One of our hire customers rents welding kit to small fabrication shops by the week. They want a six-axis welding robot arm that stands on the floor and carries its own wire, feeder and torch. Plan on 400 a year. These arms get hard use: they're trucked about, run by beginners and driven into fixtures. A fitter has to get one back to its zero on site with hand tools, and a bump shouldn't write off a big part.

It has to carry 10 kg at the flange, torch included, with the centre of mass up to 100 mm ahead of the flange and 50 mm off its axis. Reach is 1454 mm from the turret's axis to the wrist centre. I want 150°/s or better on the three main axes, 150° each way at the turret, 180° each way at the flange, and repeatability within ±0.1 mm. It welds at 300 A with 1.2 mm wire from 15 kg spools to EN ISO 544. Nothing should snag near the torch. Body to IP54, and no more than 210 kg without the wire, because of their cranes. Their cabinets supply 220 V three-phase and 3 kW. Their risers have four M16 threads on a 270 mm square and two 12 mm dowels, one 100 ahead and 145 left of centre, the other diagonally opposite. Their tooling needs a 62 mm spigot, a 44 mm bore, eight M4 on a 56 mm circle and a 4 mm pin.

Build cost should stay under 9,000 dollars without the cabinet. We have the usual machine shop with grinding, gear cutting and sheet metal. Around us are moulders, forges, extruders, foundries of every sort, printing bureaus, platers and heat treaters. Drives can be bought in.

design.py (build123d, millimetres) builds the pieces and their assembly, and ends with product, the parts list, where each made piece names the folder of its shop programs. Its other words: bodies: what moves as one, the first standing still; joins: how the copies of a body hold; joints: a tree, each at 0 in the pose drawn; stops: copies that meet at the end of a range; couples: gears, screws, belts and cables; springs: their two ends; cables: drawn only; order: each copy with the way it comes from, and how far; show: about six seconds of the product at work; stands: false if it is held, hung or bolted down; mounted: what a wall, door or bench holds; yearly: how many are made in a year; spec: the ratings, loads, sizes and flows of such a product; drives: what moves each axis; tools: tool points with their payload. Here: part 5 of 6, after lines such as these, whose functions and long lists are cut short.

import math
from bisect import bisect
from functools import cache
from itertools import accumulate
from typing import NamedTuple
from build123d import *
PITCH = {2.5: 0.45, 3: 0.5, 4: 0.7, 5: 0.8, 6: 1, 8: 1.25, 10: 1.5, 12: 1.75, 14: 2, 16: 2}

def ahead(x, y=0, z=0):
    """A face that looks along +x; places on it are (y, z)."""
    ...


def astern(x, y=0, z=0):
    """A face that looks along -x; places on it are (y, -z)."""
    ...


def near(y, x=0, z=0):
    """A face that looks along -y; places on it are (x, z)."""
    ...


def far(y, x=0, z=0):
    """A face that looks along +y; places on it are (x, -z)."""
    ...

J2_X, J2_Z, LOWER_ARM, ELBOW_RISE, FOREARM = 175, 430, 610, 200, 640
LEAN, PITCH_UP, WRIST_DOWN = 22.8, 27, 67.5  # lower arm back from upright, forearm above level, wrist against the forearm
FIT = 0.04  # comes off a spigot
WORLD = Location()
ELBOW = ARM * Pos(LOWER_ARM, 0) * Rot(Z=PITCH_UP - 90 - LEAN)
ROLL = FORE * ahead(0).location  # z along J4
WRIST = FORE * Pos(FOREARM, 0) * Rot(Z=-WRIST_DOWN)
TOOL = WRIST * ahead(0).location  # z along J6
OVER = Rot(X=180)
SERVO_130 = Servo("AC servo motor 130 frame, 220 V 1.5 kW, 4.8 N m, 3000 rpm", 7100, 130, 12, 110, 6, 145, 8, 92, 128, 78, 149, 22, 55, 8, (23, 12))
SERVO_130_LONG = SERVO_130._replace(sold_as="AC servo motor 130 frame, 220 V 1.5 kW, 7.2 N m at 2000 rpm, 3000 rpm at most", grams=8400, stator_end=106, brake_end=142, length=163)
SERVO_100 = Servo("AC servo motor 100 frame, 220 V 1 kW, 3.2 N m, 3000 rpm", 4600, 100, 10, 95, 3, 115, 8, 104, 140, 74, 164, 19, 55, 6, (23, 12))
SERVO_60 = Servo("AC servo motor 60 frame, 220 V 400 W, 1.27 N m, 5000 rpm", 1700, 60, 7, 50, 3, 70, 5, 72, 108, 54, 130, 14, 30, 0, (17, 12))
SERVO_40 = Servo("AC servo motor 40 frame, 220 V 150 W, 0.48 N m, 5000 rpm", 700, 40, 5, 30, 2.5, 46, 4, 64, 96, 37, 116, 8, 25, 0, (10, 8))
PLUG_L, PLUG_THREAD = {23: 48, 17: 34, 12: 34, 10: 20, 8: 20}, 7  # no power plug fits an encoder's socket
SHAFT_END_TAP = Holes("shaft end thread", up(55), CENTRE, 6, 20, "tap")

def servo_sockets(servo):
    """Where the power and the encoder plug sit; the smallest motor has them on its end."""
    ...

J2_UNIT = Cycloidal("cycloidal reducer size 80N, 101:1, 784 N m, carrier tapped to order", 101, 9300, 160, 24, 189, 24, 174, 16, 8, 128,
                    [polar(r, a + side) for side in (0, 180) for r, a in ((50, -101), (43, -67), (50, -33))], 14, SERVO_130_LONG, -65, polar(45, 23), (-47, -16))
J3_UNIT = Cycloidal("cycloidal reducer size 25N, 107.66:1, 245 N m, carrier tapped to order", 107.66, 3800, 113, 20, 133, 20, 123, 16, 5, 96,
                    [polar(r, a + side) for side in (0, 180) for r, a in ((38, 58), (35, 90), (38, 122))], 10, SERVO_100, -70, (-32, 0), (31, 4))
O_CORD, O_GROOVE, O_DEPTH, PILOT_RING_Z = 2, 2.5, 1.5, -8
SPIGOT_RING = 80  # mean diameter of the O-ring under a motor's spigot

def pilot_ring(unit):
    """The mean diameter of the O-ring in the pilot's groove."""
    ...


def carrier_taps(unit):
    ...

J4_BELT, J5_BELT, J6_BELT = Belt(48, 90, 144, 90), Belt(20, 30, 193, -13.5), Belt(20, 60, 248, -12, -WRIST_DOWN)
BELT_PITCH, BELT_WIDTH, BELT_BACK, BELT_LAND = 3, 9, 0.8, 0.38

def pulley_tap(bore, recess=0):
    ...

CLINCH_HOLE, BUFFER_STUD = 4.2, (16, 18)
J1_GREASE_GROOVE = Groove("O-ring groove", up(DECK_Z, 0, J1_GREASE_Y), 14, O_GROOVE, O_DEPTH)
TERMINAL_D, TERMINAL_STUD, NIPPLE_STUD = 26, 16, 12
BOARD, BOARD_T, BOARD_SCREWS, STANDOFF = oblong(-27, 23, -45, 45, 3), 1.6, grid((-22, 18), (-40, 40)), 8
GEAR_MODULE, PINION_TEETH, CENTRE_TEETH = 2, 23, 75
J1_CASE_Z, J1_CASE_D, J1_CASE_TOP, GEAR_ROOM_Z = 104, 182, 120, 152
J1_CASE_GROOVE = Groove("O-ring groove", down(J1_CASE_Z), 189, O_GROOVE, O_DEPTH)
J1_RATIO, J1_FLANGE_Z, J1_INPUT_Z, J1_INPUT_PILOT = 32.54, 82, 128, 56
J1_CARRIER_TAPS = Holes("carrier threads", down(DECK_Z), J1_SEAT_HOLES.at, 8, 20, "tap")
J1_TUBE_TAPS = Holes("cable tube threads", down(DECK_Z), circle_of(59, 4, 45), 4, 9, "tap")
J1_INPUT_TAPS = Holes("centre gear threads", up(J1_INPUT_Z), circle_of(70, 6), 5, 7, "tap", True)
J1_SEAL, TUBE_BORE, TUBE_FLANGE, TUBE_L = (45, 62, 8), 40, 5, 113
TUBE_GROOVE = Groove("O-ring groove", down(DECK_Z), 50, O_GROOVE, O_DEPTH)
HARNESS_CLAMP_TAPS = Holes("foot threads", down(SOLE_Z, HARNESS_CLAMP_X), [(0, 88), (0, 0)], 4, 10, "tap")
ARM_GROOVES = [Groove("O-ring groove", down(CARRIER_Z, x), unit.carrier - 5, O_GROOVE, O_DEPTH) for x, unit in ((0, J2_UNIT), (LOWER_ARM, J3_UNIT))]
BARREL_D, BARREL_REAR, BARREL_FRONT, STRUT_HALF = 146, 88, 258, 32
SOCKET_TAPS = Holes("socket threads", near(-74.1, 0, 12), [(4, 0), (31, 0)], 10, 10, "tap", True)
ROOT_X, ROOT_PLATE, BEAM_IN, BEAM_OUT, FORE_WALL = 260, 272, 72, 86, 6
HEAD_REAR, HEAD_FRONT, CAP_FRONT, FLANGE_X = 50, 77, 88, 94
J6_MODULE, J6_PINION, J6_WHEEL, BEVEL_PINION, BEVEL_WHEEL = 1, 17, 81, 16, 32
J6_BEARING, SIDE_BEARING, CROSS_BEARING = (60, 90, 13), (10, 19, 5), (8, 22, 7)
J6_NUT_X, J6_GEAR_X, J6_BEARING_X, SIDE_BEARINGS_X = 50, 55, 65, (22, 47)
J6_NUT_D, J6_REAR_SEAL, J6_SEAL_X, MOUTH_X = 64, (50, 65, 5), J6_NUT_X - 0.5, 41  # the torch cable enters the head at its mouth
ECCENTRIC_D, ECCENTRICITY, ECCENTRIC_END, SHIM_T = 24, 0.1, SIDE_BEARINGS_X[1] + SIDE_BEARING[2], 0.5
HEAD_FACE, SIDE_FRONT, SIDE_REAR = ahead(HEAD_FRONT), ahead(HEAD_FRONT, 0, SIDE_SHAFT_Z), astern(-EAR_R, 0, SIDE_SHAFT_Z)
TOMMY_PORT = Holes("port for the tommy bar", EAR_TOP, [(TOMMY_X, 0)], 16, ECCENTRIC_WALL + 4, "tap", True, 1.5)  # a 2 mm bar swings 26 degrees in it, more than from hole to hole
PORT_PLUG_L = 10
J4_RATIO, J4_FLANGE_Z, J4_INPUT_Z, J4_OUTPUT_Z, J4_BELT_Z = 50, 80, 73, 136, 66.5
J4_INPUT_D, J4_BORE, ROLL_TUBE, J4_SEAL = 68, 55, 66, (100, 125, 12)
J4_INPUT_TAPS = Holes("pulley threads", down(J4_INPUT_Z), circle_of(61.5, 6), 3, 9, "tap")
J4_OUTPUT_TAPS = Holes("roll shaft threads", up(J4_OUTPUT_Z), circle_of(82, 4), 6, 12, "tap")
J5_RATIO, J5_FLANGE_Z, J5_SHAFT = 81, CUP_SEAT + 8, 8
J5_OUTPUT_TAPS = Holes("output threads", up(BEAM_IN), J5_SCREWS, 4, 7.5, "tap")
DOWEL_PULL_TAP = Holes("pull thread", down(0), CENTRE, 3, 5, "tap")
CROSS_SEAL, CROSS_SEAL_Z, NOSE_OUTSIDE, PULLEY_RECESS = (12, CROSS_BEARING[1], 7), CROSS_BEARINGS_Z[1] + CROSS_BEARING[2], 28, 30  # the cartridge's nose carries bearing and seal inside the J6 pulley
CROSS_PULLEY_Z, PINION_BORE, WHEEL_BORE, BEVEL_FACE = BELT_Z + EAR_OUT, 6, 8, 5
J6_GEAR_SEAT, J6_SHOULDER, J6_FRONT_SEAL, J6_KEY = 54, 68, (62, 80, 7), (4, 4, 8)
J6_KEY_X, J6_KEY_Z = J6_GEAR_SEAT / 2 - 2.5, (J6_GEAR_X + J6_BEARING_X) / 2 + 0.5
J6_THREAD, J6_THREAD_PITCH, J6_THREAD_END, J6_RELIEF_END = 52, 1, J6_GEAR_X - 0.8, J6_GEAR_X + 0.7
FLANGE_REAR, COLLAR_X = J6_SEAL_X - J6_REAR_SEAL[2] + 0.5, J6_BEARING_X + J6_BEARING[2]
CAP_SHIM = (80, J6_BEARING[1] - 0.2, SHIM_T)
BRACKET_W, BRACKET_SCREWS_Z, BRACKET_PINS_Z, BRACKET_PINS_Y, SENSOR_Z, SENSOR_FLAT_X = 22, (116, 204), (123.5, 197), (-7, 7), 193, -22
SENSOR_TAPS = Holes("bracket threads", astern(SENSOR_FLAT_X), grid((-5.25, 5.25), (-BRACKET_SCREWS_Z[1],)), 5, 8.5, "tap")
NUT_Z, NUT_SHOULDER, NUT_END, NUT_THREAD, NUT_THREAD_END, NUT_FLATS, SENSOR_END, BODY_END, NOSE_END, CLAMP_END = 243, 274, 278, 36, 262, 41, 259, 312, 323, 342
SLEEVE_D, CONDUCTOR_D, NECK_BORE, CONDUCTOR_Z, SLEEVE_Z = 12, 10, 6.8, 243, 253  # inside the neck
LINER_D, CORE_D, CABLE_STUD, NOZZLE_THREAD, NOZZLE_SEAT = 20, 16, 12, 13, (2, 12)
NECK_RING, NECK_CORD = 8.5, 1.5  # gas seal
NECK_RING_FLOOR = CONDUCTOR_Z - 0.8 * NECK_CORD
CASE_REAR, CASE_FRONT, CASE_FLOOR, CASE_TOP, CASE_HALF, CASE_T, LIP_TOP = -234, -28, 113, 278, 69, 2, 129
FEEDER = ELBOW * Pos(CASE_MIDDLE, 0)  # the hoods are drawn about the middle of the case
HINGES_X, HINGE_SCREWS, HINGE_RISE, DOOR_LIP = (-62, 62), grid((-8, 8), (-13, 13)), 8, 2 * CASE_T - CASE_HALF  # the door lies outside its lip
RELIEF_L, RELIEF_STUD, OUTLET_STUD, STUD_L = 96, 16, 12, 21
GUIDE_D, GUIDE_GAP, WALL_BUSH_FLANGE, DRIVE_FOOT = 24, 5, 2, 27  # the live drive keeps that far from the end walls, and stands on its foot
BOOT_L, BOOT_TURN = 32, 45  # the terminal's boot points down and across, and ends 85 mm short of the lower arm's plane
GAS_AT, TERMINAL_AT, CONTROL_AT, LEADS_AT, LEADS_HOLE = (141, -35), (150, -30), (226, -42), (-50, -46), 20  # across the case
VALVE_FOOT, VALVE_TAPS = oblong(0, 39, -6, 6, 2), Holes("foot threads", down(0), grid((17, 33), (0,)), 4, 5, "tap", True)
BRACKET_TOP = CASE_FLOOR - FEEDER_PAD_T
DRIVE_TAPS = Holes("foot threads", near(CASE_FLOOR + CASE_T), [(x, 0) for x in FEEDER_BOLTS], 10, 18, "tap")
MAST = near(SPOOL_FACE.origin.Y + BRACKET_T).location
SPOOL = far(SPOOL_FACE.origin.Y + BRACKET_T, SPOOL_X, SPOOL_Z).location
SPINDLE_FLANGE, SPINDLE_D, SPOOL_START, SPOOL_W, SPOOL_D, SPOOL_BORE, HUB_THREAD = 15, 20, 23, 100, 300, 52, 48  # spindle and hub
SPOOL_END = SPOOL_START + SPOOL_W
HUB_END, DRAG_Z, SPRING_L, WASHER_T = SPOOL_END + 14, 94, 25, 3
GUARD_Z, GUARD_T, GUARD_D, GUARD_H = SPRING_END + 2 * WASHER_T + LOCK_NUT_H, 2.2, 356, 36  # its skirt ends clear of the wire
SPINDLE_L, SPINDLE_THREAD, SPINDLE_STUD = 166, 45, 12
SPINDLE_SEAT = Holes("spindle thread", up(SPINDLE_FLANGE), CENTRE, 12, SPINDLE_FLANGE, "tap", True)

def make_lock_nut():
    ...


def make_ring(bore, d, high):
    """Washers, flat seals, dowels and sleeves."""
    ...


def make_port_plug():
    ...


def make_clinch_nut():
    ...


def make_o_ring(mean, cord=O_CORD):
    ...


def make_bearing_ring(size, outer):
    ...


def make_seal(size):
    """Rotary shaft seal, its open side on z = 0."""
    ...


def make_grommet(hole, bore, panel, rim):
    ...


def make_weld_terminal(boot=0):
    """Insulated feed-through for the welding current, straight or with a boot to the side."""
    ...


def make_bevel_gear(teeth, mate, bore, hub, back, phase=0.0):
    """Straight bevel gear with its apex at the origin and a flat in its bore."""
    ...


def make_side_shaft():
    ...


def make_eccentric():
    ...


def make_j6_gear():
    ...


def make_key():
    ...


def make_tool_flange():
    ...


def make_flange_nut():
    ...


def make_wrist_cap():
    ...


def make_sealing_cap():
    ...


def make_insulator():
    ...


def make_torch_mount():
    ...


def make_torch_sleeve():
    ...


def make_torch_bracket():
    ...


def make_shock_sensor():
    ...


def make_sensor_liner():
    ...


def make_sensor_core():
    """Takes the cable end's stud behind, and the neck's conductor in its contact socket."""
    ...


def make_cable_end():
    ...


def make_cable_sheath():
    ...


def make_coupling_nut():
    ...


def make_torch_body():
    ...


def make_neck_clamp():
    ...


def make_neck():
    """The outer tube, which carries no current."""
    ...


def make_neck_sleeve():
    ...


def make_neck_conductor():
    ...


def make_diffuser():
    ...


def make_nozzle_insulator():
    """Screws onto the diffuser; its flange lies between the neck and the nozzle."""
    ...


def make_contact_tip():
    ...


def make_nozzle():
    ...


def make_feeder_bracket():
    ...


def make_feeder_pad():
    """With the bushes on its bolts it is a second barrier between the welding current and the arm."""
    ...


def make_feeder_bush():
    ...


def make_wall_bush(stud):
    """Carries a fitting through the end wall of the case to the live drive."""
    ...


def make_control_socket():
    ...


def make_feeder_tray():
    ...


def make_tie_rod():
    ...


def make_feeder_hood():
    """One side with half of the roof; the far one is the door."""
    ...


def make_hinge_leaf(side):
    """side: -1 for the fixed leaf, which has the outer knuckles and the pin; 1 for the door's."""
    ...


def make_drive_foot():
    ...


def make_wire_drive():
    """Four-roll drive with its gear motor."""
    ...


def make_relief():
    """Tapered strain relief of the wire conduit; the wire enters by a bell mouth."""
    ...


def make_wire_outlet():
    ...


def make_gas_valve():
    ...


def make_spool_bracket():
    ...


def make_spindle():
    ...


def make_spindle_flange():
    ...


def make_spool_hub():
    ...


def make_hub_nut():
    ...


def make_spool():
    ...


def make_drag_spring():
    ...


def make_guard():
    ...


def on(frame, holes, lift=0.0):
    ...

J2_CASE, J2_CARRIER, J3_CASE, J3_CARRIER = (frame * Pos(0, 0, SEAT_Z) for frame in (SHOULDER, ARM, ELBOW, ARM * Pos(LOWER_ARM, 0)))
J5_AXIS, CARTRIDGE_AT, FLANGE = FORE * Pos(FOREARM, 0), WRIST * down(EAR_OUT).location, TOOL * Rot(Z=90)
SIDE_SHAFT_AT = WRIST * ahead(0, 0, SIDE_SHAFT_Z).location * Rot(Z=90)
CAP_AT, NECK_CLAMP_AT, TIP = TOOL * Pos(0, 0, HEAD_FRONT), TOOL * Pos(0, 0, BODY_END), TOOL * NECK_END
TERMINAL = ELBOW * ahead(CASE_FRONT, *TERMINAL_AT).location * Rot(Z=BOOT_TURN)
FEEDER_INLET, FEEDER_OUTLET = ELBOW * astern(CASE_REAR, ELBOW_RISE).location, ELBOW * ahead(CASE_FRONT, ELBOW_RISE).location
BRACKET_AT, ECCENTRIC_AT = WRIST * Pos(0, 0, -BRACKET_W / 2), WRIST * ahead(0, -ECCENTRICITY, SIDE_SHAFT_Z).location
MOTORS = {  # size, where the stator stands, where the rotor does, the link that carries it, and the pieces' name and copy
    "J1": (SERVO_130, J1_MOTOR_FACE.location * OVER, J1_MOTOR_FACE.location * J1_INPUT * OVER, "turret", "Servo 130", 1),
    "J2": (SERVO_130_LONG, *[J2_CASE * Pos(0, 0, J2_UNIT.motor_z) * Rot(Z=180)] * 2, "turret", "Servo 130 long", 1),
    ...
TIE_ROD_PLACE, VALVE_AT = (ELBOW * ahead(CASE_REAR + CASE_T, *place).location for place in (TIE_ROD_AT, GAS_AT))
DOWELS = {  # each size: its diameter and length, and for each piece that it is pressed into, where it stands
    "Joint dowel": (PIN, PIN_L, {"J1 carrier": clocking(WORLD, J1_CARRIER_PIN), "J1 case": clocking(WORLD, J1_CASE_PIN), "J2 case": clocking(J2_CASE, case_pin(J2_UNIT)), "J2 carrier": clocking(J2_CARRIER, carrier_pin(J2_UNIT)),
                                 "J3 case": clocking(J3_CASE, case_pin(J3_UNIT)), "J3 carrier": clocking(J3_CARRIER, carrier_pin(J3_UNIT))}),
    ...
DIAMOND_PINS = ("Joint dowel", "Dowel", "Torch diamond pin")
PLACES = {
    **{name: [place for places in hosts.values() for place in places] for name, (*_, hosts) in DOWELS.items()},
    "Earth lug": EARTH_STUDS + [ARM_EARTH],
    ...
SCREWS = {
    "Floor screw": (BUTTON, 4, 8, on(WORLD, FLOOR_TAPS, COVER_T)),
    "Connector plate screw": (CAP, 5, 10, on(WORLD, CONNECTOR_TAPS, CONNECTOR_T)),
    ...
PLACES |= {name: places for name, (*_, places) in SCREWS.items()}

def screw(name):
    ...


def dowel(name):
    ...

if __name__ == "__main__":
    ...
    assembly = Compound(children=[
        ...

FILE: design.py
        SIDE_SHAFT_AT * OVER * make_bevel_gear(BEVEL_WHEEL, BEVEL_PINION, WHEEL_BORE, 12.5, SIDE_BEARINGS_X[0] - SHIM_T, 0.5),  # Bevel wheel-1
        SIDE_SHAFT_AT * Pos(0, 0, SIDE_BEARINGS_X[0] - SHIM_T) * make_ring(WHEEL_BORE + 0.1, 12.5, SHIM_T),  # Wheel shim-1
        ECCENTRIC_AT * make_eccentric(),  # Eccentric-1
        on(WRIST, TOMMY_PORT)[0] * make_port_plug(),  # Port plug-1
        SIDE_SHAFT_AT * make_side_shaft(),  # Side shaft-1
        *[place * make_bearing_ring(SIDE_BEARING, False) for place in PLACES["Side bearing inner"]],  # Side bearing inner
        *[place * make_bearing_ring(SIDE_BEARING, True) for place in PLACES["Side bearing outer"]],  # Side bearing outer
        WRIST * SIDE_REAR.location * Pos(0, 0, -5) * make_sealing_cap(),  # Sealing cap-1
        FLANGE * make_j6_gear(),  # J6 gear-1
        FLANGE * ahead(J6_KEY_X, 0, J6_KEY_Z).location * make_key(),  # J6 key-1
        FLANGE * make_tool_flange(),  # Tool flange-1
        FLANGE * make_flange_nut(),  # Flange nut-1
        TOOL * Pos(0, 0, J6_BEARING_X) * make_bearing_ring(J6_BEARING, False),  # J6 bearing inner-1
        TOOL * Pos(0, 0, J6_BEARING_X) * make_bearing_ring(J6_BEARING, True),  # J6 bearing outer-1
        TOOL * Pos(0, 0, J6_SEAL_X) * OVER * make_seal(J6_REAR_SEAL),  # J6 rear seal-1
        TOOL * Pos(0, 0, CAP_FRONT - J6_FRONT_SEAL[2]) * make_seal(J6_FRONT_SEAL),  # J6 front seal-1
        TOOL * Pos(0, 0, COLLAR_X) * make_ring(*CAP_SHIM),  # Cap shim-1
        CAP_AT * make_wrist_cap(),  # Wrist cap-1
        FLANGE * make_insulator(),  # Insulator-1
        TOOL * make_torch_mount(),  # Torch mount-1
        BRACKET_AT * make_torch_bracket(),  # Torch bracket-1
        TOOL * make_shock_sensor(),  # Shock sensor-1
        TOOL * make_torch_sleeve(),  # Torch sleeve-1
        TOOL * make_sensor_liner(),  # Sensor liner-1
        TOOL * make_sensor_core(),  # Sensor core-1
        TOOL * make_cable_sheath(),  # Cable sheath-1
        TOOL * make_cable_end(),  # Cable end-1
        TOOL * make_coupling_nut(),  # Coupling nut-1
        TOOL * Pos(0, 0, NECK_RING_FLOOR + NECK_CORD / 2) * make_o_ring(NECK_RING, NECK_CORD),  # Neck O-ring-1
        TOOL * make_torch_body(),  # Torch body-1
        NECK_CLAMP_AT * make_neck_clamp(),  # Neck clamp-1
        TOOL * make_neck(),  # Neck-1
        TOOL * make_neck_sleeve(),  # Neck sleeve-1
        TOOL * make_neck_conductor(),  # Neck conductor-1
        TIP * make_nozzle_insulator(),  # Nozzle insulator-1
        TIP * make_diffuser(),  # Diffuser-1
        TIP * Pos(0, 0, 44) * make_contact_tip(),  # Contact tip-1
        TIP * make_nozzle(),  # Nozzle-1
        ELBOW * make_feeder_bracket(),  # Feeder bracket-1
        ELBOW * far(BRACKET_TOP).location * make_feeder_pad(),  # Feeder pad-1
        ELBOW * make_feeder_tray(),  # Feeder tray-1
        TIE_ROD_PLACE * make_tie_rod(),  # Tie rod-1
        *[place * make_feeder_hood() for place in PLACES["Feeder hood"]],  # Feeder hood
        *[place * make_hinge_leaf(-1) for place in PLACES["Hinge"]],  # Hinge
        *[place * make_hinge_leaf(1) for place in PLACES["Door leaf"]],  # Door leaf
        ELBOW * make_wire_drive(),  # Wire drive-1
        ELBOW * make_drive_foot(),  # Drive foot-1
        FEEDER_INLET * make_wall_bush(RELIEF_STUD),  # Inlet bush-1
        FEEDER_OUTLET * make_wall_bush(OUTLET_STUD),  # Outlet bush-1
        *[place * make_feeder_bush() for place in PLACES["Feeder bush"]],  # Feeder bush
        *[place * make_clinch_nut() for place in PLACES["Clinch nut"]],  # Clinch nut
        ELBOW * astern(CASE_REAR, *CONTROL_AT).location * make_control_socket(),  # Control socket-1
        *[place * make_ring(10.5, 20, 2) for place in PLACES["Feeder washer"]],  # Feeder washer
        *[place * make_relief() for place in PLACES["Strain relief"]],  # Strain relief
        FEEDER_OUTLET * Pos(0, 0, WALL_BUSH_FLANGE) * make_wire_outlet(),  # Wire outlet-1
        VALVE_AT * make_gas_valve(),  # Gas valve-1
        TERMINAL * make_weld_terminal(BOOT_L),  # Weld terminal-1
        ELBOW * near(CASE_FLOOR, *LEADS_AT).location * make_grommet(LEADS_HOLE, 14, CASE_T, 24),  # Feeder grommet-1
        MAST * make_spool_bracket(),  # Spool bracket-1
        SPOOL * make_spindle_flange(),  # Spindle flange-1
        SPOOL * make_spindle(),  # Spindle-1
        SPOOL * make_spool_hub(),  # Spool hub-1
        *[place * dowel("Drive pin") for place in PLACES["Drive pin"]],  # Drive pin
        SPOOL * make_hub_nut(),  # Hub nut-1
        SPOOL * make_spool(),  # Wire spool-1
        SPOOL * Pos(0, 0, DRAG_Z) * make_ring(21, 37, WASHER_T),  # Drag washer-1
        SPOOL * Pos(0, 0, DRAG_Z + WASHER_T) * make_drag_spring(),  # Drag spring-1
        *[place * make_ring(13, 37, WASHER_T) for place in PLACES["Large washer"]],  # Large washer
        *[place * make_lock_nut() for place in PLACES["Spindle nut"]],  # Spindle nut
        SPOOL * Pos(0, 0, GUARD_Z) * make_guard(),  # Spool guard-1
        *[place * screw("Floor screw") for place in PLACES["Floor screw"]],  # Floor screw
        *[place * screw("Connector plate screw") for place in PLACES["Connector plate screw"]],  # Connector plate screw
        *[place * screw("Socket screw") for place in PLACES["Socket screw"]],  # Socket screw
        *[place * screw("Earth screw") for place in PLACES["Earth screw"]],  # Earth screw
        *[place * screw("Base earth screw") for place in PLACES["Base earth screw"]],  # Base earth screw
        *[place * screw("Harness clamp screw") for place in PLACES["Harness clamp screw"]],  # Harness clamp screw
        *[place * screw("Lid screw") for place in PLACES["Lid screw"]],  # Lid screw
        *[place * screw("Standoff screw") for place in PLACES["Standoff screw"]],  # Standoff screw
        *[place * screw("Board screw") for place in PLACES["Board screw"]],  # Board screw
        *[place * screw("J1 carrier bolt") for place in PLACES["J1 carrier bolt"]],  # J1 carrier bolt
        *[place * screw("Cable tube screw") for place in PLACES["Cable tube screw"]],  # Cable tube screw
        *[place * screw("Centre gear screw") for place in PLACES["Centre gear screw"]],  # Centre gear screw
        *[place * screw("Pinion set screw") for place in PLACES["Pinion set screw"]],  # Pinion set screw
        *[place * screw("J1 case bolt") for place in PLACES["J1 case bolt"]],  # J1 case bolt
        *[place * screw("J1 stop screw") for place in PLACES["J1 stop screw"]],  # J1 stop screw
        *[place * screw("J1 grease plug") for place in PLACES["J1 grease plug"]],  # J1 grease plug
        *[place * screw("Base grease plug") for place in PLACES["Base grease plug"]],  # Base grease plug
        *[place * screw("J1 motor bolt") for place in PLACES["J1 motor bolt"]],  # J1 motor bolt
        *[place * screw("Turret block screw") for place in PLACES["Turret block screw"]],  # Turret block screw
        *[place * screw("Side cover screw") for place in PLACES["Side cover screw"]],  # Side cover screw
        *[place * screw("Top cover screw") for place in PLACES["Top cover screw"]],  # Top cover screw
        *[place * screw("J2 case bolt") for place in PLACES["J2 case bolt"]],  # J2 case bolt
        *[place * screw("J2 motor bolt") for place in PLACES["J2 motor bolt"]],  # J2 motor bolt
        *[place * screw("Input gear screw") for place in PLACES["Input gear screw"]],  # Input gear screw
        *[place * screw("J2 arm bolt") for place in PLACES["J2 arm bolt"]],  # J2 arm bolt
        *[place * screw("J3 arm bolt") for place in PLACES["J3 arm bolt"]],  # J3 arm bolt
        *[place * screw("Grease plug") for place in PLACES["Grease plug"]],  # Grease plug
        *[place * screw("Small grease plug") for place in PLACES["Small grease plug"]],  # Small grease plug
        *[place * screw("Wrist outlet plug") for place in PLACES["Wrist outlet plug"]],  # Wrist outlet plug
        *[place * screw("Eccentric screw") for place in PLACES["Eccentric screw"]],  # Eccentric screw
        *[place * screw("Conduit bar screw") for place in PLACES["Conduit bar screw"]],  # Conduit bar screw
        *[place * screw("Saddle screw") for place in PLACES["Saddle screw"]],  # Saddle screw
        *[place * screw("J3 case bolt") for place in PLACES["J3 case bolt"]],  # J3 case bolt
        *[place * screw("J3 motor bolt") for place in PLACES["J3 motor bolt"]],  # J3 motor bolt
        *[place * screw("J3 stop bolt") for place in PLACES["J3 stop bolt"]],  # J3 stop bolt
        *[place * screw("J4 case screw") for place in PLACES["J4 case screw"]],  # J4 case screw
        *[place * screw("J4 motor screw") for place in PLACES["J4 motor screw"]],  # J4 motor screw
        *[place * screw("J4 pulley screw") for place in PLACES["J4 pulley screw"]],  # J4 pulley screw
        *[place * screw("Pulley set screw") for place in PLACES["Pulley set screw"]],  # Pulley set screw
        *[place * screw("Belt case screw") for place in PLACES["Belt case screw"]],  # Belt case screw
        *[place * screw("Sleeve screw") for place in PLACES["Sleeve screw"]],  # Sleeve screw
        *[place * screw("Dome block screw") for place in PLACES["Dome block screw"]],  # Dome block screw
        *[place * screw("Dome screw") for place in PLACES["Dome screw"]],  # Dome screw
        *[place * screw("Roll shaft screw") for place in PLACES["Roll shaft screw"]],  # Roll shaft screw
        *[place * screw("Forearm screw") for place in PLACES["Forearm screw"]],  # Forearm screw
        *[place * screw("J5 motor screw") for place in PLACES["J5 motor screw"]],  # J5 motor screw
        *[place * screw("J6 motor screw") for place in PLACES["J6 motor screw"]],  # J6 motor screw
        *[place * screw("J5 plate screw") for place in PLACES["J5 plate screw"]],  # J5 plate screw
        *[place * screw("J6 plate screw") for place in PLACES["J6 plate screw"]],  # J6 plate screw
        *[place * screw("Near cover screw") for place in PLACES["Near cover screw"]],  # Near cover screw
        *[place * screw("Far cover screw") for place in PLACES["Far cover screw"]],  # Far cover screw
        *[place * screw("J5 output screw") for place in PLACES["J5 output screw"]],  # J5 output screw
        *[place * screw("J5 case screw") for place in PLACES["J5 case screw"]],  # J5 case screw
        *[place * screw("Cartridge screw") for place in PLACES["Cartridge screw"]],  # Cartridge screw
        *[place * screw("Wrist cap screw") for place in PLACES["Wrist cap screw"]],  # Wrist cap screw
        *[place * screw("Insulator screw") for place in PLACES["Insulator screw"]],  # Insulator screw
        *[place * screw("Mount screw") for place in PLACES["Mount screw"]],  # Mount screw
        *[place * screw("Torch bracket screw") for place in PLACES["Torch bracket screw"]],  # Torch bracket screw
        *[place * screw("Sensor screw") for place in PLACES["Sensor screw"]],  # Sensor screw
        *[place * screw("Torch sleeve screw") for place in PLACES["Torch sleeve screw"]],  # Torch sleeve screw
        *[place * screw("Neck clamp screw") for place in PLACES["Neck clamp screw"]],  # Neck clamp screw
        *[place * screw("Feeder bracket screw") for place in PLACES["Feeder bracket screw"]],  # Feeder bracket screw
        *[place * screw("Feeder bolt") for place in PLACES["Feeder bolt"]],  # Feeder bolt
        *[place * screw("Hood screw") for place in PLACES["Hood screw"]],  # Hood screw
        *[place * screw("Tie rod screw") for place in PLACES["Tie rod screw"]],  # Tie rod screw
        *[place * screw("Valve screw") for place in PLACES["Valve screw"]],  # Valve screw
        *[place * screw("Door screw") for place in PLACES["Door screw"]],  # Door screw
        *[place * screw("Hinge screw") for place in PLACES["Hinge screw"]],  # Hinge screw
        *[place * screw("Spool bracket bolt") for place in PLACES["Spool bracket bolt"]],  # Spool bracket bolt
        *[place * screw("Spindle screw") for place in PLACES["Spindle screw"]],  # Spindle screw
    ])


# ---------------------------------------------------------------- the product
def copies(*names):
    """A copy's name as it is; a piece's name for all of its copies."""
    return [copy for name in names for copy in ([name] if name.split("-")[-1].isdigit() else [f"{name}-{k + 1}" for k in range(len(PLACES.get(name, [0])))])]


def spot(frame, *point):
    return [round(c, 3) + 0.0 for c in (frame * Pos(*point or (0, 0, 0))).position]


def heading(frame, *way):
    return [round(c, 6) + 0.0 for c in (frame * Pos(*way or (0, 0, 1))).position - frame.position]


def thread(d, pitch, z0, z1, male=True, frame=WORLD):
    return [{"male": male, "d": d, "pitch": pitch, "from": spot(frame, 0, 0, z0), "to": spot(frame, 0, 0, z1)}]


def tapped(*features):
    return [entry for f in features for place in on(WORLD, f) for entry in thread(f.d, PITCH[f.d], 0, -f.depth, False, place)]


def made(name, material, finish, threads=None):
    return {name: {"folder": name.lower().replace(" ", "_"), "material": material, "finish": finish} | ({"threads": threads} if threads else {})}


def bought(name, sold_as, material, finish, grams, threads=None, **more):
    return {name: {"bought": sold_as, "material": material, "finish": finish, "grams": round(grams, 1), **more} | ({"threads": threads} if threads else {})}


def soft(name, sold_as, grams, material="rubber NBR", finish="black rubber"):
    return bought(name, sold_as, material, finish, grams, flexible=True)


def servo_pieces(name, servo):
    seal = "shaft oil seal, " if servo.key else ""  # the keyed shafts stand in grease
    sold_as = f"{servo.sold_as}, with {seal}24 V spring brake and 23-bit multi-turn absolute encoder"
    plugs = [thread(d, 1, 0, PLUG_THREAD, frame=face.location) for d, face in zip(servo.plugs, servo_sockets(servo))]
    on_brake, on_encoder = (None, plugs[0] + plugs[1]) if servo is SERVO_40 else plugs
    return (bought(f"{name} stator", sold_as, "steel", "black paint", 0.54 * servo.grams)
            | bought(f"{name} rotor", sold_as, "steel", "bright steel", 0.22 * servo.grams, tapped(SHAFT_END_TAP) if servo.key else None)
            | bought(f"{name} brake", sold_as, "steel", "black paint", 0.21 * servo.grams, on_brake)
            | bought(f"{name} encoder", sold_as, "aluminium", "#2b2c2f paint", 0.03 * servo.grams, on_encoder))


def cycloidal_pieces(axis, unit):
    return (bought(f"{axis} case", unit.sold_as, "steel", BLUE, 0.42 * unit.grams) | bought(f"{axis} input gear", unit.sold_as, "steel", "bright steel", 0.04 * unit.grams)
            | bought(f"{axis} carrier", unit.sold_as, "steel", "bright steel", 0.54 * unit.grams, tapped(carrier_taps(unit))))


def bearing_pieces(name, sold_as, grams=None):
    return {f"{name} {part}": {"bought": sold_as} | ({"material": "bearing steel 100Cr6", "finish": "bright steel", "grams": grams * share} if grams else {})
            for part, share in (("inner", 0.4), ("outer", 0.6))}


def pulley_piece(name, teeth, bore, grams, recess=0):
    hole = f"stepped bore {bore} and {recess}" if recess else f"bore {bore}"
    return bought(name, f"flanged HTD 3M pulley, {teeth} grooves, {hole}, one set screw", "aluminium 6061", "aluminium", grams, tapped(pulley_tap(bore, recess)))


def belt_piece(name, belt):
    return soft(name, f"timing belt round-tooth 3 mm, 9 wide, endless, {belt.teeth * BELT_PITCH} long, {belt.teeth} teeth", 0.06 * belt.teeth, "rubber")


def seal_piece(name, size, grams):
    return soft(name, "rotary shaft seal {} x {} x {}, type A, NBR".format(*size), grams)


def diamond_piece(name, grams):
    d, length, _ = DOWELS[name]
    return bought(name, f"hardened and ground dowel pin {d} m6 x {length} with diamond head {d - FIT:g} x {length / 2:g}", "steel", "bright steel", grams)


def plug_piece(name, d, rating, grams):
    return bought(name, f"keyed circular servo plug, {d} mm thread, {rating}", "zinc", "#2b2c2f plastic", grams, thread(d, 1, 0, PLUG_THREAD, False))


BLUE, CHARCOAL = "#2f6cf5 paint", "#3d3d3f paint"
# The A356 of elbow, forearm and wrist is T6: the castings go out to be solution treated and aged before they are milled.
IRON, CAST, SHEET, PLATE_STEEL, GEAR_STEEL = "ductile iron", "aluminium A356", "steel DC01", "mild steel S235", "case-hardening steel 16MnCr5"
MAST_STEEL, LIGHT_ALLOY, ACETAL, BRASS = "structural steel S355", "aluminium 6061-T6", "acetal (POM)", "brass C360"
J1_UNIT = "hollow cycloidal reducer size 50C, 32.54:1, 490 N m"
J4_UNIT = "hollow strain wave reducer size 32, bore 55, 50:1, 43 N m, with crossed roller bearing"
J5_UNIT = "strain wave reducer size 20, 80:1, 34 N m, with input hub and crossed roller bearing"
SENSOR_UNIT = "torch shock sensor with 24 V break contact, keyed neck seat and an insulated 400 A core with a sprung contact socket"
CABLE_END_UNIT = "insulated end fitting M12 of a 350 A through-arm torch cable"
DRIVE_UNIT = "four-roll wire drive for 0.8 to 1.2 mm wire, 24 V 80 W worm gear motor and encoder, on an insulating foot, with current and gas ports at its outlet"
HINGE_UNIT, LAMINATE = "die-cast cabinet hinge 28 x 36", "phenolic laminate"

PIECES = {name: entry for group in [
    made("Base", IRON, BLUE), made("Turret", IRON, BLUE), made("Lower arm", IRON, BLUE),
    *(made(name, CAST, BLUE) for name in ("Elbow", "Dome", "Belt case", "Forearm", "Near cover", "Far cover", "Wrist")), made("Wrist cap", LIGHT_ALLOY, BLUE),
    *(made(name, SHEET, CHARCOAL) for name in ("Floor plate", "Side cover", "Top cover", "Feeder tray", "Feeder hood")), made("Battery lid", SHEET, BLUE),
    *(made(name, PLATE_STEEL, CHARCOAL) for name in ("Connector plate", "Feeder bracket")), made("Spool bracket", MAST_STEEL, CHARCOAL), made("J1 stop pin", MAST_STEEL, "zinc steel"),
    made("Conduit bar", PLATE_STEEL, "zinc steel"), made("Motor plate", PLATE_STEEL, "zinc steel"), made("Cable saddle", SHEET, "zinc steel"),
    made("Battery board", "FR4", "green plastic"),
    *(made(name, GEAR_STEEL, "bright steel") for name in ("Centre gear", "J1 pinion", "Side shaft", "J6 gear")),
    made("Cable tube", "steel C45", "blackened steel"), made("Cross shaft", "steel C45", "bright steel"), made("J5 shaft", "steel C45", "bright steel"), made("Cartridge", "steel C45", "blackened steel"),
    made("Eccentric", "steel C45", "bright steel"), made("J5 bush", "steel C45", "bright steel"),
    made("Tool flange", "alloy steel 42CrMo4", "bright steel", thread(J6_THREAD, J6_THREAD_PITCH, J6_NUT_X, J6_THREAD_END)),
    made("Flange nut", "steel C45", "blackened steel", thread(J6_THREAD, J6_THREAD_PITCH, J6_NUT_X, J6_GEAR_X, False)), made("J4 pulley", LIGHT_ALLOY, "aluminium"), made("Roll shaft", "aluminium 7075-T6", "#55585a aluminium"),
    made("Guide sleeve", ACETAL, "black plastic"), made("Insulator", LAMINATE, "#1c1b1a plastic"), made("Feeder pad", ACETAL, "#59595b plastic"),
    made("Tie rod", LIGHT_ALLOY, "aluminium"), made("Torch mount", LIGHT_ALLOY, "aluminium"), made("Torch bracket", LIGHT_ALLOY, "#161617 paint"), made("Torch sleeve", LIGHT_ALLOY, "#161617 paint"),
    made("Coupling nut", BRASS, "brass", thread(NUT_THREAD, 1.5, NUT_Z, NUT_THREAD_END, False)),
    made("Torch body", BRASS, "#242526 paint"), made("Neck clamp", BRASS, "brass"), made("Neck", "brass C260", "brass"), made("Neck conductor", "copper", "copper"),
    made("Spindle", "steel C45", "zinc steel", thread(12, PITCH[12], 0.5, 0.5 + SPINDLE_STUD)), made("Spindle flange", PLATE_STEEL, "zinc steel", tapped(SPINDLE_SEAT)),
    made("Spool hub", ACETAL, "black plastic", thread(HUB_THREAD, 2, SPOOL_END - 2, HUB_END)),
    made("Hub nut", ACETAL, "black plastic", thread(HUB_THREAD, 2, SPOOL_END, HUB_END - 2, False)),
    made("Drag spring", "spring steel", "bright steel"), made("Spool guard", "ABS", "white plastic"),
    servo_pieces("Servo 130", SERVO_130), servo_pieces("Servo 130 long", SERVO_130_LONG), servo_pieces("Servo 100", SERVO_100), servo_pieces("Servo 60", SERVO_60), servo_pieces("Servo 40", SERVO_40),
    bought("J1 case", J1_UNIT, "steel", "bright steel", 4900), bought("J1 carrier", J1_UNIT, "steel", "bright steel", 9150, tapped(J1_CARRIER_TAPS, J1_TUBE_TAPS)),
    bought("J1 input", J1_UNIT, "steel", "bright steel", 550, tapped(J1_INPUT_TAPS)), cycloidal_pieces("J2", J2_UNIT), cycloidal_pieces("J3", J3_UNIT),
    bought("J4 case", J4_UNIT, "steel", "bright steel", 1150), bought("J4 output", J4_UNIT, "steel", "bright steel", 650, tapped(J4_OUTPUT_TAPS)),
    bought("J4 input", J4_UNIT, "steel", "bright steel", 400, tapped(J4_INPUT_TAPS)),
    bought("J5 case", J5_UNIT, "steel", "bright steel", 760), bought("J5 output", J5_UNIT, "steel", "bright steel", 510, tapped(J5_OUTPUT_TAPS)),
    bought("J5 input", J5_UNIT, "steel", "bright steel", 110),
    bought("Bevel pinion", "straight bevel gear, module 1, 16 teeth, ratio 2:1, hardened, lapped with its mate, D bore 6", "steel C45", "bright steel", 7),
    bought("Bevel wheel", "straight bevel gear, module 1, 32 teeth, ratio 2:1, hardened, lapped with its mate, D bore 8", "steel C45", "bright steel", 28),
    bought("Pinion shim", "shim ring 6 x 10, chosen from 0.3 to 0.7 in steps of 0.02", "spring steel", "bright steel", 0.2),
    bought("Wheel shim", "shim ring 8 x 12.5, chosen from 0.3 to 0.7 in steps of 0.02", "spring steel", "bright steel", 0.3),
    bought("Cap shim", "shim ring 80 x 90, chosen from 0.3 to 0.7 in steps of 0.02", "spring steel", "bright steel", 5.1),
    bought("Pull dowel", "hardened and ground dowel pin 6 m6 x 16 with diamond head 5.96 x 8 and pull thread M3", "steel", "bright steel", 2.4, tapped(DOWEL_PULL_TAP)),
    bought("Port plug", "taper screw plug DIN906 M16x1.5, hexagon socket 8", "steel", "zinc steel", 12.3, thread(TOMMY_PORT.d, TOMMY_PORT.fine, 0, -PORT_PLUG_L)),
    bought("J6 key", "parallel key DIN6885 A 4 x 4 x 8, steel C45", "steel C45", "bright steel", 0.9),
    pulley_piece("J4 motor pulley", J4_BELT.small, SERVO_60.shaft, 54), pulley_piece("Wrist motor pulley", J5_BELT.small, SERVO_40.shaft, 12),
    pulley_piece("J5 pulley", J5_BELT.large, J5_SHAFT, 24), pulley_piece("J6 pulley", J6_BELT.large, CROSS_BEARING[0], 88, PULLEY_RECESS),
    belt_piece("J4 belt", J4_BELT), belt_piece("J5 belt", J5_BELT), belt_piece("J6 belt", J6_BELT),
    bearing_pieces("J4 bearing", "thin section ball bearing 6820-2RS C4, 100 x 125 x 13", 310), bearing_pieces("J5 bearing", "thin section ball bearing 6809-2RS C3, 45 x 58 x 7", 40),
    bearing_pieces("J6 bearing", "crossed roller bearing RB6013, 60 x 90 x 13", 300),
    bearing_pieces("Cross bearing", "BEARING 608"), bearing_pieces("Side bearing", "BEARING 6800"),
    seal_piece("J1 seal", J1_SEAL, 18), seal_piece("J4 seal", J4_SEAL, 70), seal_piece("J6 rear seal", J6_REAR_SEAL, 11), seal_piece("J6 front seal", J6_FRONT_SEAL, 22),
    seal_piece("Cross seal", CROSS_SEAL, 3),
    soft("Sealing cap", "sealing cap 36 x 7, NBR", 12),  # like the shaft seals, it has a steel insert under its rubber
    soft("Lead sleeve", "split rubber cable sleeve 12 x 10, 20 long", 1),
    {name: {"bought": f"ORING {mean - O_CORD:g}x{O_CORD}"} for name, mean in (("Motor O-ring", SPIGOT_RING), ("J1 O-ring", J1_CASE_GROOVE.d), ("J2 O-ring", ARM_GROOVES[0].d), ("J3 O-ring", ARM_GROOVES[1].d),
                                                                          ("Tube O-ring", TUBE_GROOVE.d), ("Grease O-ring", J1_GREASE_GROOVE.d), ("J2 case O-ring", pilot_ring(J2_UNIT)), ("J3 case O-ring", pilot_ring(J3_UNIT)))},
    bought("J2 arm washer", "hardened washer ISO7092 M14, 300 HV, 15 x 24 x 2.5", "steel", "zinc steel", 5.4),
    bought("J3 arm washer", "hardened washer ISO7092 M10, 300 HV, 10.5 x 18 x 1.6", "steel", "zinc steel", 2.1),
    soft("Harness sleeve", "split nylon tube liner 40 x 38.5 x 120 with a rolled lip", 15, "PA6", "black plastic"),
    soft("Harness gland", "split rubber multi-cable gland insert for a 50 mm bore, IP65, holes 18, 14, 11 and 2 x 6", 30),
    bought("Harness clamp", "split cable clamp 100 x 24 x 16, five holes to order, M4 inserts", "PA6", "black plastic", 35, tapped(HARNESS_CLAMP_TAPS)),
    soft("Conduit grommet", "rubber grommet sleeve for a 35 mm hole, bore 30, 14 long", 5), soft("Conduit grip", "split rubber strain relief grommet 38 x 41 for 30 mm conduit", 18),
    soft("Neck sleeve", "PTFE insulating sleeve 12 x 10, 187 long", 14, "PTFE", "white plastic"), {"Neck O-ring": {"bought": f"ORING {NECK_RING - NECK_CORD:g}x{NECK_CORD}"}},
    soft("J1 buffer", "polyurethane buffer sleeve 32 x 22, 13.5 long, 90 Shore A", 7, "TPU"),
    bought("J2 buffer", "polyurethane buffer 32 x 22 on a 24 mm steel core, stud M16 class 10.9", "steel", "black rubber", 110, thread(BUFFER_STUD[0], PITCH[BUFFER_STUD[0]], 0, -BUFFER_STUD[1])),
    bought("Stop sleeve", "polyurethane buffer sleeve 24 x 18 on a steel spacer 19 x 12.2", "steel", "#8d8f86 plastic", 27),
    soft("Side grommet", "rubber grommet for a 24 mm hole, bore 18, 2 mm panel", 4), soft("Blanking plug", "rubber blanking plug for a 16 mm hole, 2 mm panel", 3, finish="grey rubber"),
    soft("Elbow grommet", "split rubber multi-cable grommet for a 44 mm hole, 7 mm wall, IP65, holes 9 and 5 x 6", 24), soft("Feeder grommet", "rubber grommet for a 20 mm hole, bore 14, 2 mm panel", 3),
    soft("Cable tie", "cable tie 4.8 x 200, nylon", 1.5, "PA6", "#55554f plastic"),
    bought("Base socket", "heavy-duty connector size 10B, bulkhead housing with pin insert, 9 poles 690 V 40 A, 12 poles 250 V 10 A and earth", "aluminium A380", "#3a3b3a paint", 210),
    bought("Base signal socket", "heavy-duty connector size 10B, bulkhead housing with coded socket insert, 42 poles 250 V 10 A", "aluminium A380", "#3a3b3a paint", 190),
    bought("Connector block", "keyed modular connector block, sealed to IP65, 9 poles 690 V 40 A, 63 poles 250 V 10 A, and two self-closing gas passages", "PA6", "grey plastic", 110),
    plug_piece("Power plug", 23, "power, 6 pins, 630 V 30 A", 75), plug_piece("J4 power plug", 17, "power, 6 pins, 630 V 14 A", 40), plug_piece("Wrist power plug", 10, "power, 6 pins, 250 V 5 A", 12),
    plug_piece("Signal plug", 12, "encoder, 8 pins, 30 V 2 A", 20), plug_piece("Small plug", 8, "encoder, 6 pins, 30 V 1.5 A", 8),
    bought("Signal socket", "circular panel socket M8, 4 pins, 30 V 3 A, for the shock sensor and a spare", "brass", "nickel", 10, thread(SOCKET_TAPS.d, 1.5, 0, -8)),
    bought("Weld inlet", "insulated welding cable panel socket 35-50, 400 A", "brass", "black plastic", 80, thread(TERMINAL_STUD, 1.5, 0, -16)),
    bought("Weld terminal", "insulated angled welding cable feed-through 35-50, 400 A", "brass", "black plastic", 120, thread(TERMINAL_STUD, 1.5, 0, -16)),
    bought("Gas nipple", "self-closing bulkhead gas nipple M12 for 6 mm tube", "brass", "brass", 24, thread(NIPPLE_STUD, 1.75, 0, -13)),
    bought("Gas valve", "solenoid gas valve 2/2, 24 V 6 W, normally shut, with an inlet at each end and the outlet at its side", "brass", "brass", 185, thread(NIPPLE_STUD, 1.75, 0, 13, False) + tapped(VALVE_TAPS)),
    bought("Wire drive", DRIVE_UNIT, "aluminium A380", "aluminium", 2760, thread(RELIEF_STUD, 1.5, 0, 16, False, ahead(CASE_REAR + CASE_T + GUIDE_GAP, ELBOW_RISE).location)
           + thread(OUTLET_STUD, 1.75, 0, -16, False, ahead(CASE_FRONT - CASE_T - GUIDE_GAP, ELBOW_RISE).location)),
    bought("Drive foot", DRIVE_UNIT, LAMINATE, "#1c1b1a plastic", 140, tapped(DRIVE_TAPS)),
    bought("Inlet bush", "insulating shoulder bush for M16, 24 x 7, flange 30 x 2", LAMINATE, "#333434 plastic", 4),
    bought("Outlet bush", "insulating shoulder bush for M12, 20 x 7, flange 26 x 2", LAMINATE, "#333434 plastic", 3),
    bought("Strain relief", "wire conduit end fitting M16 with tapered strain relief and a hardened steel bell mouth", "PA6", "#333434 plastic", 48, thread(RELIEF_STUD, 1.5, 0, -STUD_L)),
    bought("Wire outlet", "torch cable power pin M12, sheathed", "brass", "#333434 plastic", 50, thread(OUTLET_STUD, 1.75, 0, -STUD_L)),
    bought("Hinge", HINGE_UNIT, "zinc", CHARCOAL, 14), bought("Door leaf", HINGE_UNIT, "zinc", CHARCOAL, 12),
    bought("Feeder bush", "insulating shoulder bush for M10, 14 x 5, flange 28 x 3", LAMINATE, "#59595b plastic", 3),
    bought("Control socket", "capped circular panel socket M16, 7 pins, 60 V 5 A, for arc voltage sense and inching", "brass", "#333434 plastic", 30, thread(RELIEF_STUD, 1.5, 0, -12)),
    bought("Shock sensor", SENSOR_UNIT, "aluminium", "#242526 paint", 255, tapped(SENSOR_TAPS) + thread(NUT_THREAD, 1.5, NUT_Z, SENSOR_END)),
    bought("Sensor liner", SENSOR_UNIT, LAMINATE, "#1c1b1a plastic", 10), bought("Sensor core", SENSOR_UNIT, "brass", "brass", 70, thread(CABLE_STUD, 1.25, SENSOR_Z, SENSOR_Z + 14, False)),
    bought("Cable end", CABLE_END_UNIT, "brass", "nickel", 125, thread(CABLE_STUD, 1.25, SENSOR_Z, SENSOR_Z + 12)), bought("Cable sheath", CABLE_END_UNIT, "PA6-GF30", "#4a4b48 plastic", 22),
    bought("Diffuser", "MIG gas diffuser M8, for M6 tips", "brass", "brass", 22, thread(8, 1.25, 0, -10) + thread(CONDUCTOR_D, 1, 0, NOZZLE_SEAT[1]) + thread(6, 1, 44, 36, False)),
    bought("Nozzle insulator", "MIG nozzle insulator M10 to M13, heat-proof glass laminate", LAMINATE, "#c9b27a plastic", 2, thread(CONDUCTOR_D, 1, 0, NOZZLE_SEAT[1], False) + thread(NOZZLE_THREAD, 1, *NOZZLE_SEAT)),
    bought("Contact tip", "MIG contact tip M6 x 28 for 1.2 mm wire", "copper", "copper", 12, thread(6, 1, 0, -7)),
    bought("Nozzle", "MIG gas nozzle, bore 12, 72 long", "copper", "copper", 40, thread(NOZZLE_THREAD, 1, *NOZZLE_SEAT, False)),
    bought("Wire spool", "spool of 1.2 mm welding wire, 15 kg, bore 52", "steel", "#2a2a2b plastic", 15000, prop=True),
    bought("Standoff", "brass board spacer M3, 8 long, tapped through", "brass", "brass", 1.3, thread(3, 0.5, 0, STANDOFF, False)),
    bought("Earth lug", "angled ring terminal 4 mm2, M6, tinned copper, for the earth wire", "copper", "nickel", 3),
    bought("Earth lock washer", "spring lock washer M6, DIN 127 B, 6.1 x 11.8 x 1.6", "spring steel", "zinc steel", 0.8),
    bought("Large washer", "large washer ISO7093 M12, 37 x 3, zinc steel", "steel", "zinc steel", 22),
    {name: {"bought": size} for name, size in (("Nipple nut", "ISO4035 M12"), ("Panel nut", "ISO4035 M16x1.5"), ("J4 motor nut", "ISO4032 M5"), ("Earth nut", "ISO4032 M6"), ("Spindle nut", "ISO7040 M12"),
                                               ("Feeder washer", "ISO7089 M10"), ("Drag washer", "ISO7089 M20"), ("Forearm washer", "ISO7089 M6"), ("J5 output washer", "ISO7089 M4"), ("Clinch nut", "CLINCH M3"))},
    {name: {"bought": f"ISO2338 {d}x{length}"} for name, (d, length, _) in DOWELS.items() if name not in DIAMOND_PINS}, diamond_piece("Joint dowel", 2.7), diamond_piece("Dowel", 0.9), diamond_piece("Torch diamond pin", 0.3),
    {name: {"bought": f"{standard} M{d}x{length}", "finish": "zinc steel"} for name, (standard, d, length, _) in SCREWS.items()},
] for name, entry in group.items()}


def motor(axis, *parts):
    *_, name, k = MOTORS[axis]
    return [f"{name} {part}-{k}" for part in parts or ("stator", "rotor", "brake", "encoder")]


def housing(axis):
    return motor(axis, "stator", "brake", "encoder")


def dowels(*hosts):
    """The dowels that are pressed into these pieces."""
    return [f"{name}-{k}" for name, (*_, held) in DOWELS.items() for k, host in enumerate((host for host, places in held.items() for _ in places), 1) if host in hosts]


CLINCH_NUTS = copies("Clinch nut")
BODIES = {
    "base": copies("Base"),
    "turret": copies("Turret", "J1 case", "J1 case bolt", "J1 seal", "J1 O-ring", "J1 stop screw", "J1 grease plug", "Harness gland", "J2 case O-ring", *housing("J1"), *housing("J2"), "J1 motor bolt", "J2 motor bolt", "Motor O-ring-1", "Motor O-ring-2",
                     "Power plug-1", "Power plug-2", "Signal plug-1", "Signal plug-2", "J2 case", "J2 case bolt", *dowels("J1 case", "J2 case"), "Small grease plug-1", "Connector block-1", "Turret block screw", "Side cover", "Side cover screw",
                     "Side grommet", "Blanking plug", "Conduit grip", "Top cover", "Top cover screw", "Spool bracket", "Spool bracket bolt", "Spindle flange", "Spindle", "Spindle screw", "Drag washer", "Drag spring", "Large washer",
                     "Spindle nut", "Spool guard", "Strain relief-2", "Panel nut-3"),
    "lower arm": copies("Lower arm", "J2 carrier", "J3 carrier", "J2 O-ring", "J3 O-ring", "J2 arm washer", "J3 arm washer", "J2 arm bolt", "J3 arm bolt", "Grease plug", *dowels("J2 carrier", "J3 carrier"),
                        "J2 buffer", "Earth lug-3", "Conduit bar", "Conduit bar screw", "Cable tie", "Cable saddle", "Saddle screw"),
    "elbow": copies("Elbow", "J3 case", "J3 case O-ring", "J3 case bolt", *housing("J3"), *housing("J4"), "J3 motor bolt", "Motor O-ring-3", "Power plug-3", "Signal plug-3", "Signal plug-4", "J4 power plug", "Stop sleeve",
                    "J3 stop bolt", "Elbow grommet", "J4 case", "J4 case screw", "J4 motor screw", "J4 motor nut", "J4 belt", "J4 bearing outer", "J4 seal", "Belt case", "Belt case screw", "Signal socket",
                    "Guide sleeve", "Sleeve screw", "Dome", "Dome screw", "Conduit grommet", "Connector block-2", "Dome block screw", "Feeder bracket", "Feeder bracket screw", "Feeder pad", "Feeder tray", "Feeder bolt",
                    "Feeder washer", "Wire drive", "Tie rod", "Tie rod screw", "Feeder hood-1", "Hood screw", "Hinge", *copies("Hinge screw")[:4], "Strain relief-1", "Wire outlet", "Gas valve", "Valve screw", "Gas nipple-3", "Weld terminal",
                    "Panel nut-2", "Feeder grommet", "Feeder bush", *CLINCH_NUTS[:8], "Control socket", "Panel nut-4", "Drive foot", "Inlet bush", "Outlet bush", "Small grease plug-2", *dowels("J3 case", "J4 case")),
    "forearm": copies("Forearm", "J4 output", "Roll shaft", "Roll shaft screw", "Lead sleeve", "J4 bearing inner", "Forearm washer", "Forearm screw", "J5 output washer", *housing("J5"), *housing("J6"), "Small plug", "Wrist power plug", "Motor plate", "J5 motor screw",
                      "J6 motor screw", "J5 plate screw", "J6 plate screw", "J5 belt", "J6 belt", "J5 output", "J5 output screw", "J5 bush", "Pull dowel", *dowels("Roll shaft"), "J5 bearing outer", "Near cover", "Far cover",
                      "Near cover screw", "Far cover screw"),
    "wrist": copies("Wrist", "J5 case", "J5 case screw", "Cartridge", "Cartridge screw", "J5 bearing inner", "Cross bearing outer", "Cross seal", "Side bearing outer", "Sealing cap", "J6 bearing outer", "J6 rear seal",
                    "J6 front seal", "Cap shim", "Wrist cap", "Wrist cap screw", "Eccentric", "Eccentric screw", "Port plug", "Small grease plug-3", "Wrist outlet plug"),
    "flange": copies("Tool flange", "Flange nut", "J6 gear", "J6 key", "J6 bearing inner", "Insulator", "Insulator screw", "Torch mount", "Mount screw", "Torch bracket", "Torch bracket screw", "Sensor screw", "Torch sleeve", "Torch sleeve screw",
                     "Shock sensor", "Sensor liner", "Sensor core", "Cable end", "Cable sheath", "Coupling nut", "Torch body", "Neck O-ring", "Neck clamp", "Neck clamp screw", "Neck", "Neck sleeve", "Neck conductor",
                     "Diffuser", "Contact tip", "Nozzle insulator", "Nozzle", *dowels("Tool flange", "Insulator", "Torch bracket", "Torch body", "Neck clamp")),
    "J1 input": copies("J1 input", "Centre gear", "Centre gear screw"),
    "J1 rotor": copies(*motor("J1", "rotor"), "J1 pinion", "Pinion set screw"),
    "J2 rotor": copies(*motor("J2", "rotor"), "J2 input gear", "Input gear screw-1"),
    "J3 rotor": copies(*motor("J3", "rotor"), "J3 input gear", "Input gear screw-2"),
    "J4 input": copies("J4 input", "J4 pulley", "J4 pulley screw"),
    "J4 rotor": copies(*motor("J4", "rotor"), "J4 motor pulley", "Pulley set screw-1"),
    "J5 input": copies("J5 input", "J5 shaft", "J5 pulley", "Pulley set screw-4"),
    "J5 rotor": copies(*motor("J5", "rotor"), "Wrist motor pulley-1", "Pulley set screw-2"),
    "side shaft": copies("Side shaft", "Side bearing inner", "Bevel wheel", "Wheel shim"),
    "cross shaft": copies("Cross shaft", "Cross bearing inner", "Bevel pinion", "Pinion shim", "J6 pulley", "Pulley set screw-5"),
    "J6 rotor": copies(*motor("J6", "rotor"), "Wrist motor pulley-2", "Pulley set screw-3"),
    "spool": copies("Spool hub", "Drive pin", "Hub nut", "Wire spool"),
    "door": copies("Feeder hood-2", "Door leaf", *copies("Hinge screw")[4:], *CLINCH_NUTS[8:]),
    "door screw 1": copies("Door screw-1"),
    "door screw 2": copies("Door screw-2")}

PRESSED = [("J1 seal", "Turret"), ("J4 bearing outer", "Elbow"), ("J4 seal", "Elbow"), ("J4 bearing inner", "Roll shaft"), ("J5 bearing outer", "Forearm"),
           ("Cross bearing outer", "Cartridge"), ("Cross seal", "Cartridge"), ("Cross bearing inner", "Cross shaft"), ("Bevel pinion", "Cross shaft"), ("Side bearing outer", "Eccentric"), ("Side bearing inner", "Side shaft"),
           ("Bevel wheel", "Side shaft"), ("Sealing cap", "Wrist"), ("J6 rear seal", "Wrist"), ("J6 front seal", "Wrist cap"), ("J6 bearing outer", "Wrist"), ("J6 bearing inner", "Tool flange"),
           ("J6 gear", "Tool flange"), ("J5 bush", "Forearm"), ("Pull dowel", "Forearm"), *((pin, host) for *_, held in DOWELS.values() for host in held for pin in dowels(host)),
           ("J1 buffer", "J1 stop pin"), ("Harness sleeve", "Cable tube"), ("Harness gland", "Turret"), ("Lead sleeve", "Roll shaft"), ("Conduit grommet", "Dome"), *zip(CLINCH_NUTS, ["Feeder hood-1"] * 6 + ["Feeder tray"] * 2 + ["Feeder hood-2"] * 4)]
SNAPPED = [("Side grommet", "Side cover"), ("Blanking plug", "Side cover"), ("Elbow grommet", "Elbow"), ("Feeder grommet", "Feeder tray")]
# By retaining compound, so that the bearing finds its own place along the axis, and no press bears on the reducer's input
RETAINED = [("J5 bearing inner", "Cartridge"), ("J5 shaft", "J5 input")]
JOINS = ([[copy, *copies(other), how] for pairs, how in ((PRESSED, "press"), (SNAPPED, "snap"), (RETAINED, "glue"), ([("Neck clamp", "Neck")], "clamp"), ([("J1 stop pin", "Base")], "rests"))
          for name, other in pairs for copy in copies(name)]
         + [[f"Cable tie-{k}", f"Conduit bar-{k}", "tie"] for k in (1, 2)])


def hinge(name, on_body, frame, moves=None, **more):
    return {"name": name, "type": "hinge", "on": on_body, "moves": moves or name, "at": spot(frame), "axis": heading(frame), **more}


DOOR_SCREW_TURN, DOOR_OPEN = 12 * 360, 194.4  # with its screws out, the feeder's door swings up and over until it lies on the roof
JOINTS = [hinge("J1", "base", Pos(0, 0, J1_CASE_Z), "turret", range=[-167, 167]), hinge("J2", "turret", J2_CASE, "lower arm", range=[-155 - LEAN, 90 - LEAN]),
          hinge("J3", "lower arm", J3_CASE, "elbow", range=[-82, 146]), hinge("J4", "elbow", ROLL * Pos(0, 0, J4_OUTPUT_Z), "forearm", range=[-190, 190]),
          hinge("J5", "forearm", WRIST, "wrist", range=[WRIST_DOWN - 130, WRIST_DOWN + 105]), hinge("J6", "wrist", TOOL * Pos(0, 0, HEAD_FRONT), "flange", range=[-210, 210]),
          hinge("J1 input", "turret", Pos(0, 0, J1_CASE_TOP)), hinge("J4 input", "elbow", ROLL * Pos(0, 0, BARREL_REAR)), hinge("J5 input", "forearm", J5_AXIS * Pos(0, 0, BEAM_IN)),
          hinge("side shaft", "wrist", SIDE_SHAFT_AT * Pos(0, 0, SIDE_BEARINGS_X[1])), hinge("cross shaft", "wrist", CARTRIDGE_AT),
          *(hinge(f"{axis} rotor", entry[3], entry[2]) for axis, entry in MOTORS.items()),
          hinge("spool", "turret", SPOOL * Pos(0, 0, SPOOL_START), holds_by=["Drag washer-1", "Spool hub-1"]),
          *(hinge(f"door screw {k}", "elbow", place) | {"type": "screw", "pitch": PITCH[3], "range": [0, DOOR_SCREW_TURN], "comes_out": True} for k, place in enumerate(PLACES["Door screw"], 1)),
          hinge("door", "elbow", FEEDER * ahead(0, CASE_TOP + HINGE_RISE).location, range=[0, DOOR_OPEN], holds_by="hand", after={f"door screw {k}": DOOR_SCREW_TURN for k in (1, 2)})]


def couple(follows, drive, follower, driver, **how):
    return {"follows": follows, "drive": drive, "between": copies(follower, driver), **how}


COUPLES = [couple("J1 input", "J1", "J1 input", "J1 carrier", ratio=J1_RATIO, unit=True), couple("J1 rotor", "J1 input", "J1 pinion", "Centre gear", ratio=CENTRE_TEETH / PINION_TEETH),
           couple("J2 rotor", "J2", "J2 input gear", "J2 carrier", ratio=J2_UNIT.ratio, unit=True), couple("J3 rotor", "J3", "J3 input gear", "J3 carrier", ratio=-J3_UNIT.ratio, unit=True),
           couple("J4 input", "J4", "J4 input", "J4 output", ratio=-J4_RATIO, unit=True), couple("J4 rotor", "J4 input", "J4 motor pulley", "J4 pulley", belt="J4 belt-1"),
           couple("J5 input", "J5", "J5 input", "J5 case", ratio=J5_RATIO, unit=True), couple("J5 rotor", "J5 input", "Wrist motor pulley-1", "J5 pulley", belt="J5 belt-1"),
           couple("side shaft", "J6", "Side shaft", "J6 gear", ratio=-J6_WHEEL / J6_PINION), couple("cross shaft", "side shaft", "Bevel pinion", "Bevel wheel", ratio=-BEVEL_WHEEL / BEVEL_PINION),
           couple("J6 rotor", "cross shaft", "Wrist motor pulley-2", "J6 pulley", belt="J6 belt-1")]
# Rated and peak torques are the lesser of the reducer's and what the motor gives through it; overall ratios 106, 101, 108, 94, 122 and 29.
# The peak of J6 is limited in its drive; it puts 650 N on the inner bearing of the cross shaft, half of that bearing's static rating.
DRIVES = [{"joint": axis, "by": motor(axis, "stator", "rotor"), "rated": rated, "peak": peak, "speed": speed, "brake": True} | ({"with": "J5"} if axis == "J6" else {})
          for axis, rated, peak, speed in (("J1", 410, 1200, 150), ("J2", 610, 1830, 169), ("J3", 245, 612, 169), ("J4", 43, 92, 301), ("J5", 34, 74, 220), ("J6", 12, 20, 743))]


def put(frame, travel, *names):
    """They come along the frame's z; from below if the travel is negative."""
    return {"put": copies(*names), "from": heading(frame, 0, 0, math.copysign(1, travel)), "travel": abs(travel)}


def screwed(*names, travel=60):
    """Each name is a step, along the axis of its first copy."""
    return [put(PLACES[name][0] if name in PLACES else PLACES[name[:-2]][int(name[-1]) - 1], travel, name) for name in names]


def round_corner(one, other, name, frame=WORLD):
    return {"put": copies(name), "path": [heading(frame, *one), heading(frame, *other)]}


def first(*names):
    return {"put": copies(*names)}


def laid_in(name, how="wound"):
    return {"put": copies(name), "in_place": how}


def group(name, frame, travel, *steps):
    """Built on the bench, then put in as one."""
    return [{"group": name, "steps": list(steps)}, put(frame, travel) | {"put": ["@" + name]}]


def bearing(name, k=1):
    return f"{name} inner-{k}", f"{name} outer-{k}"
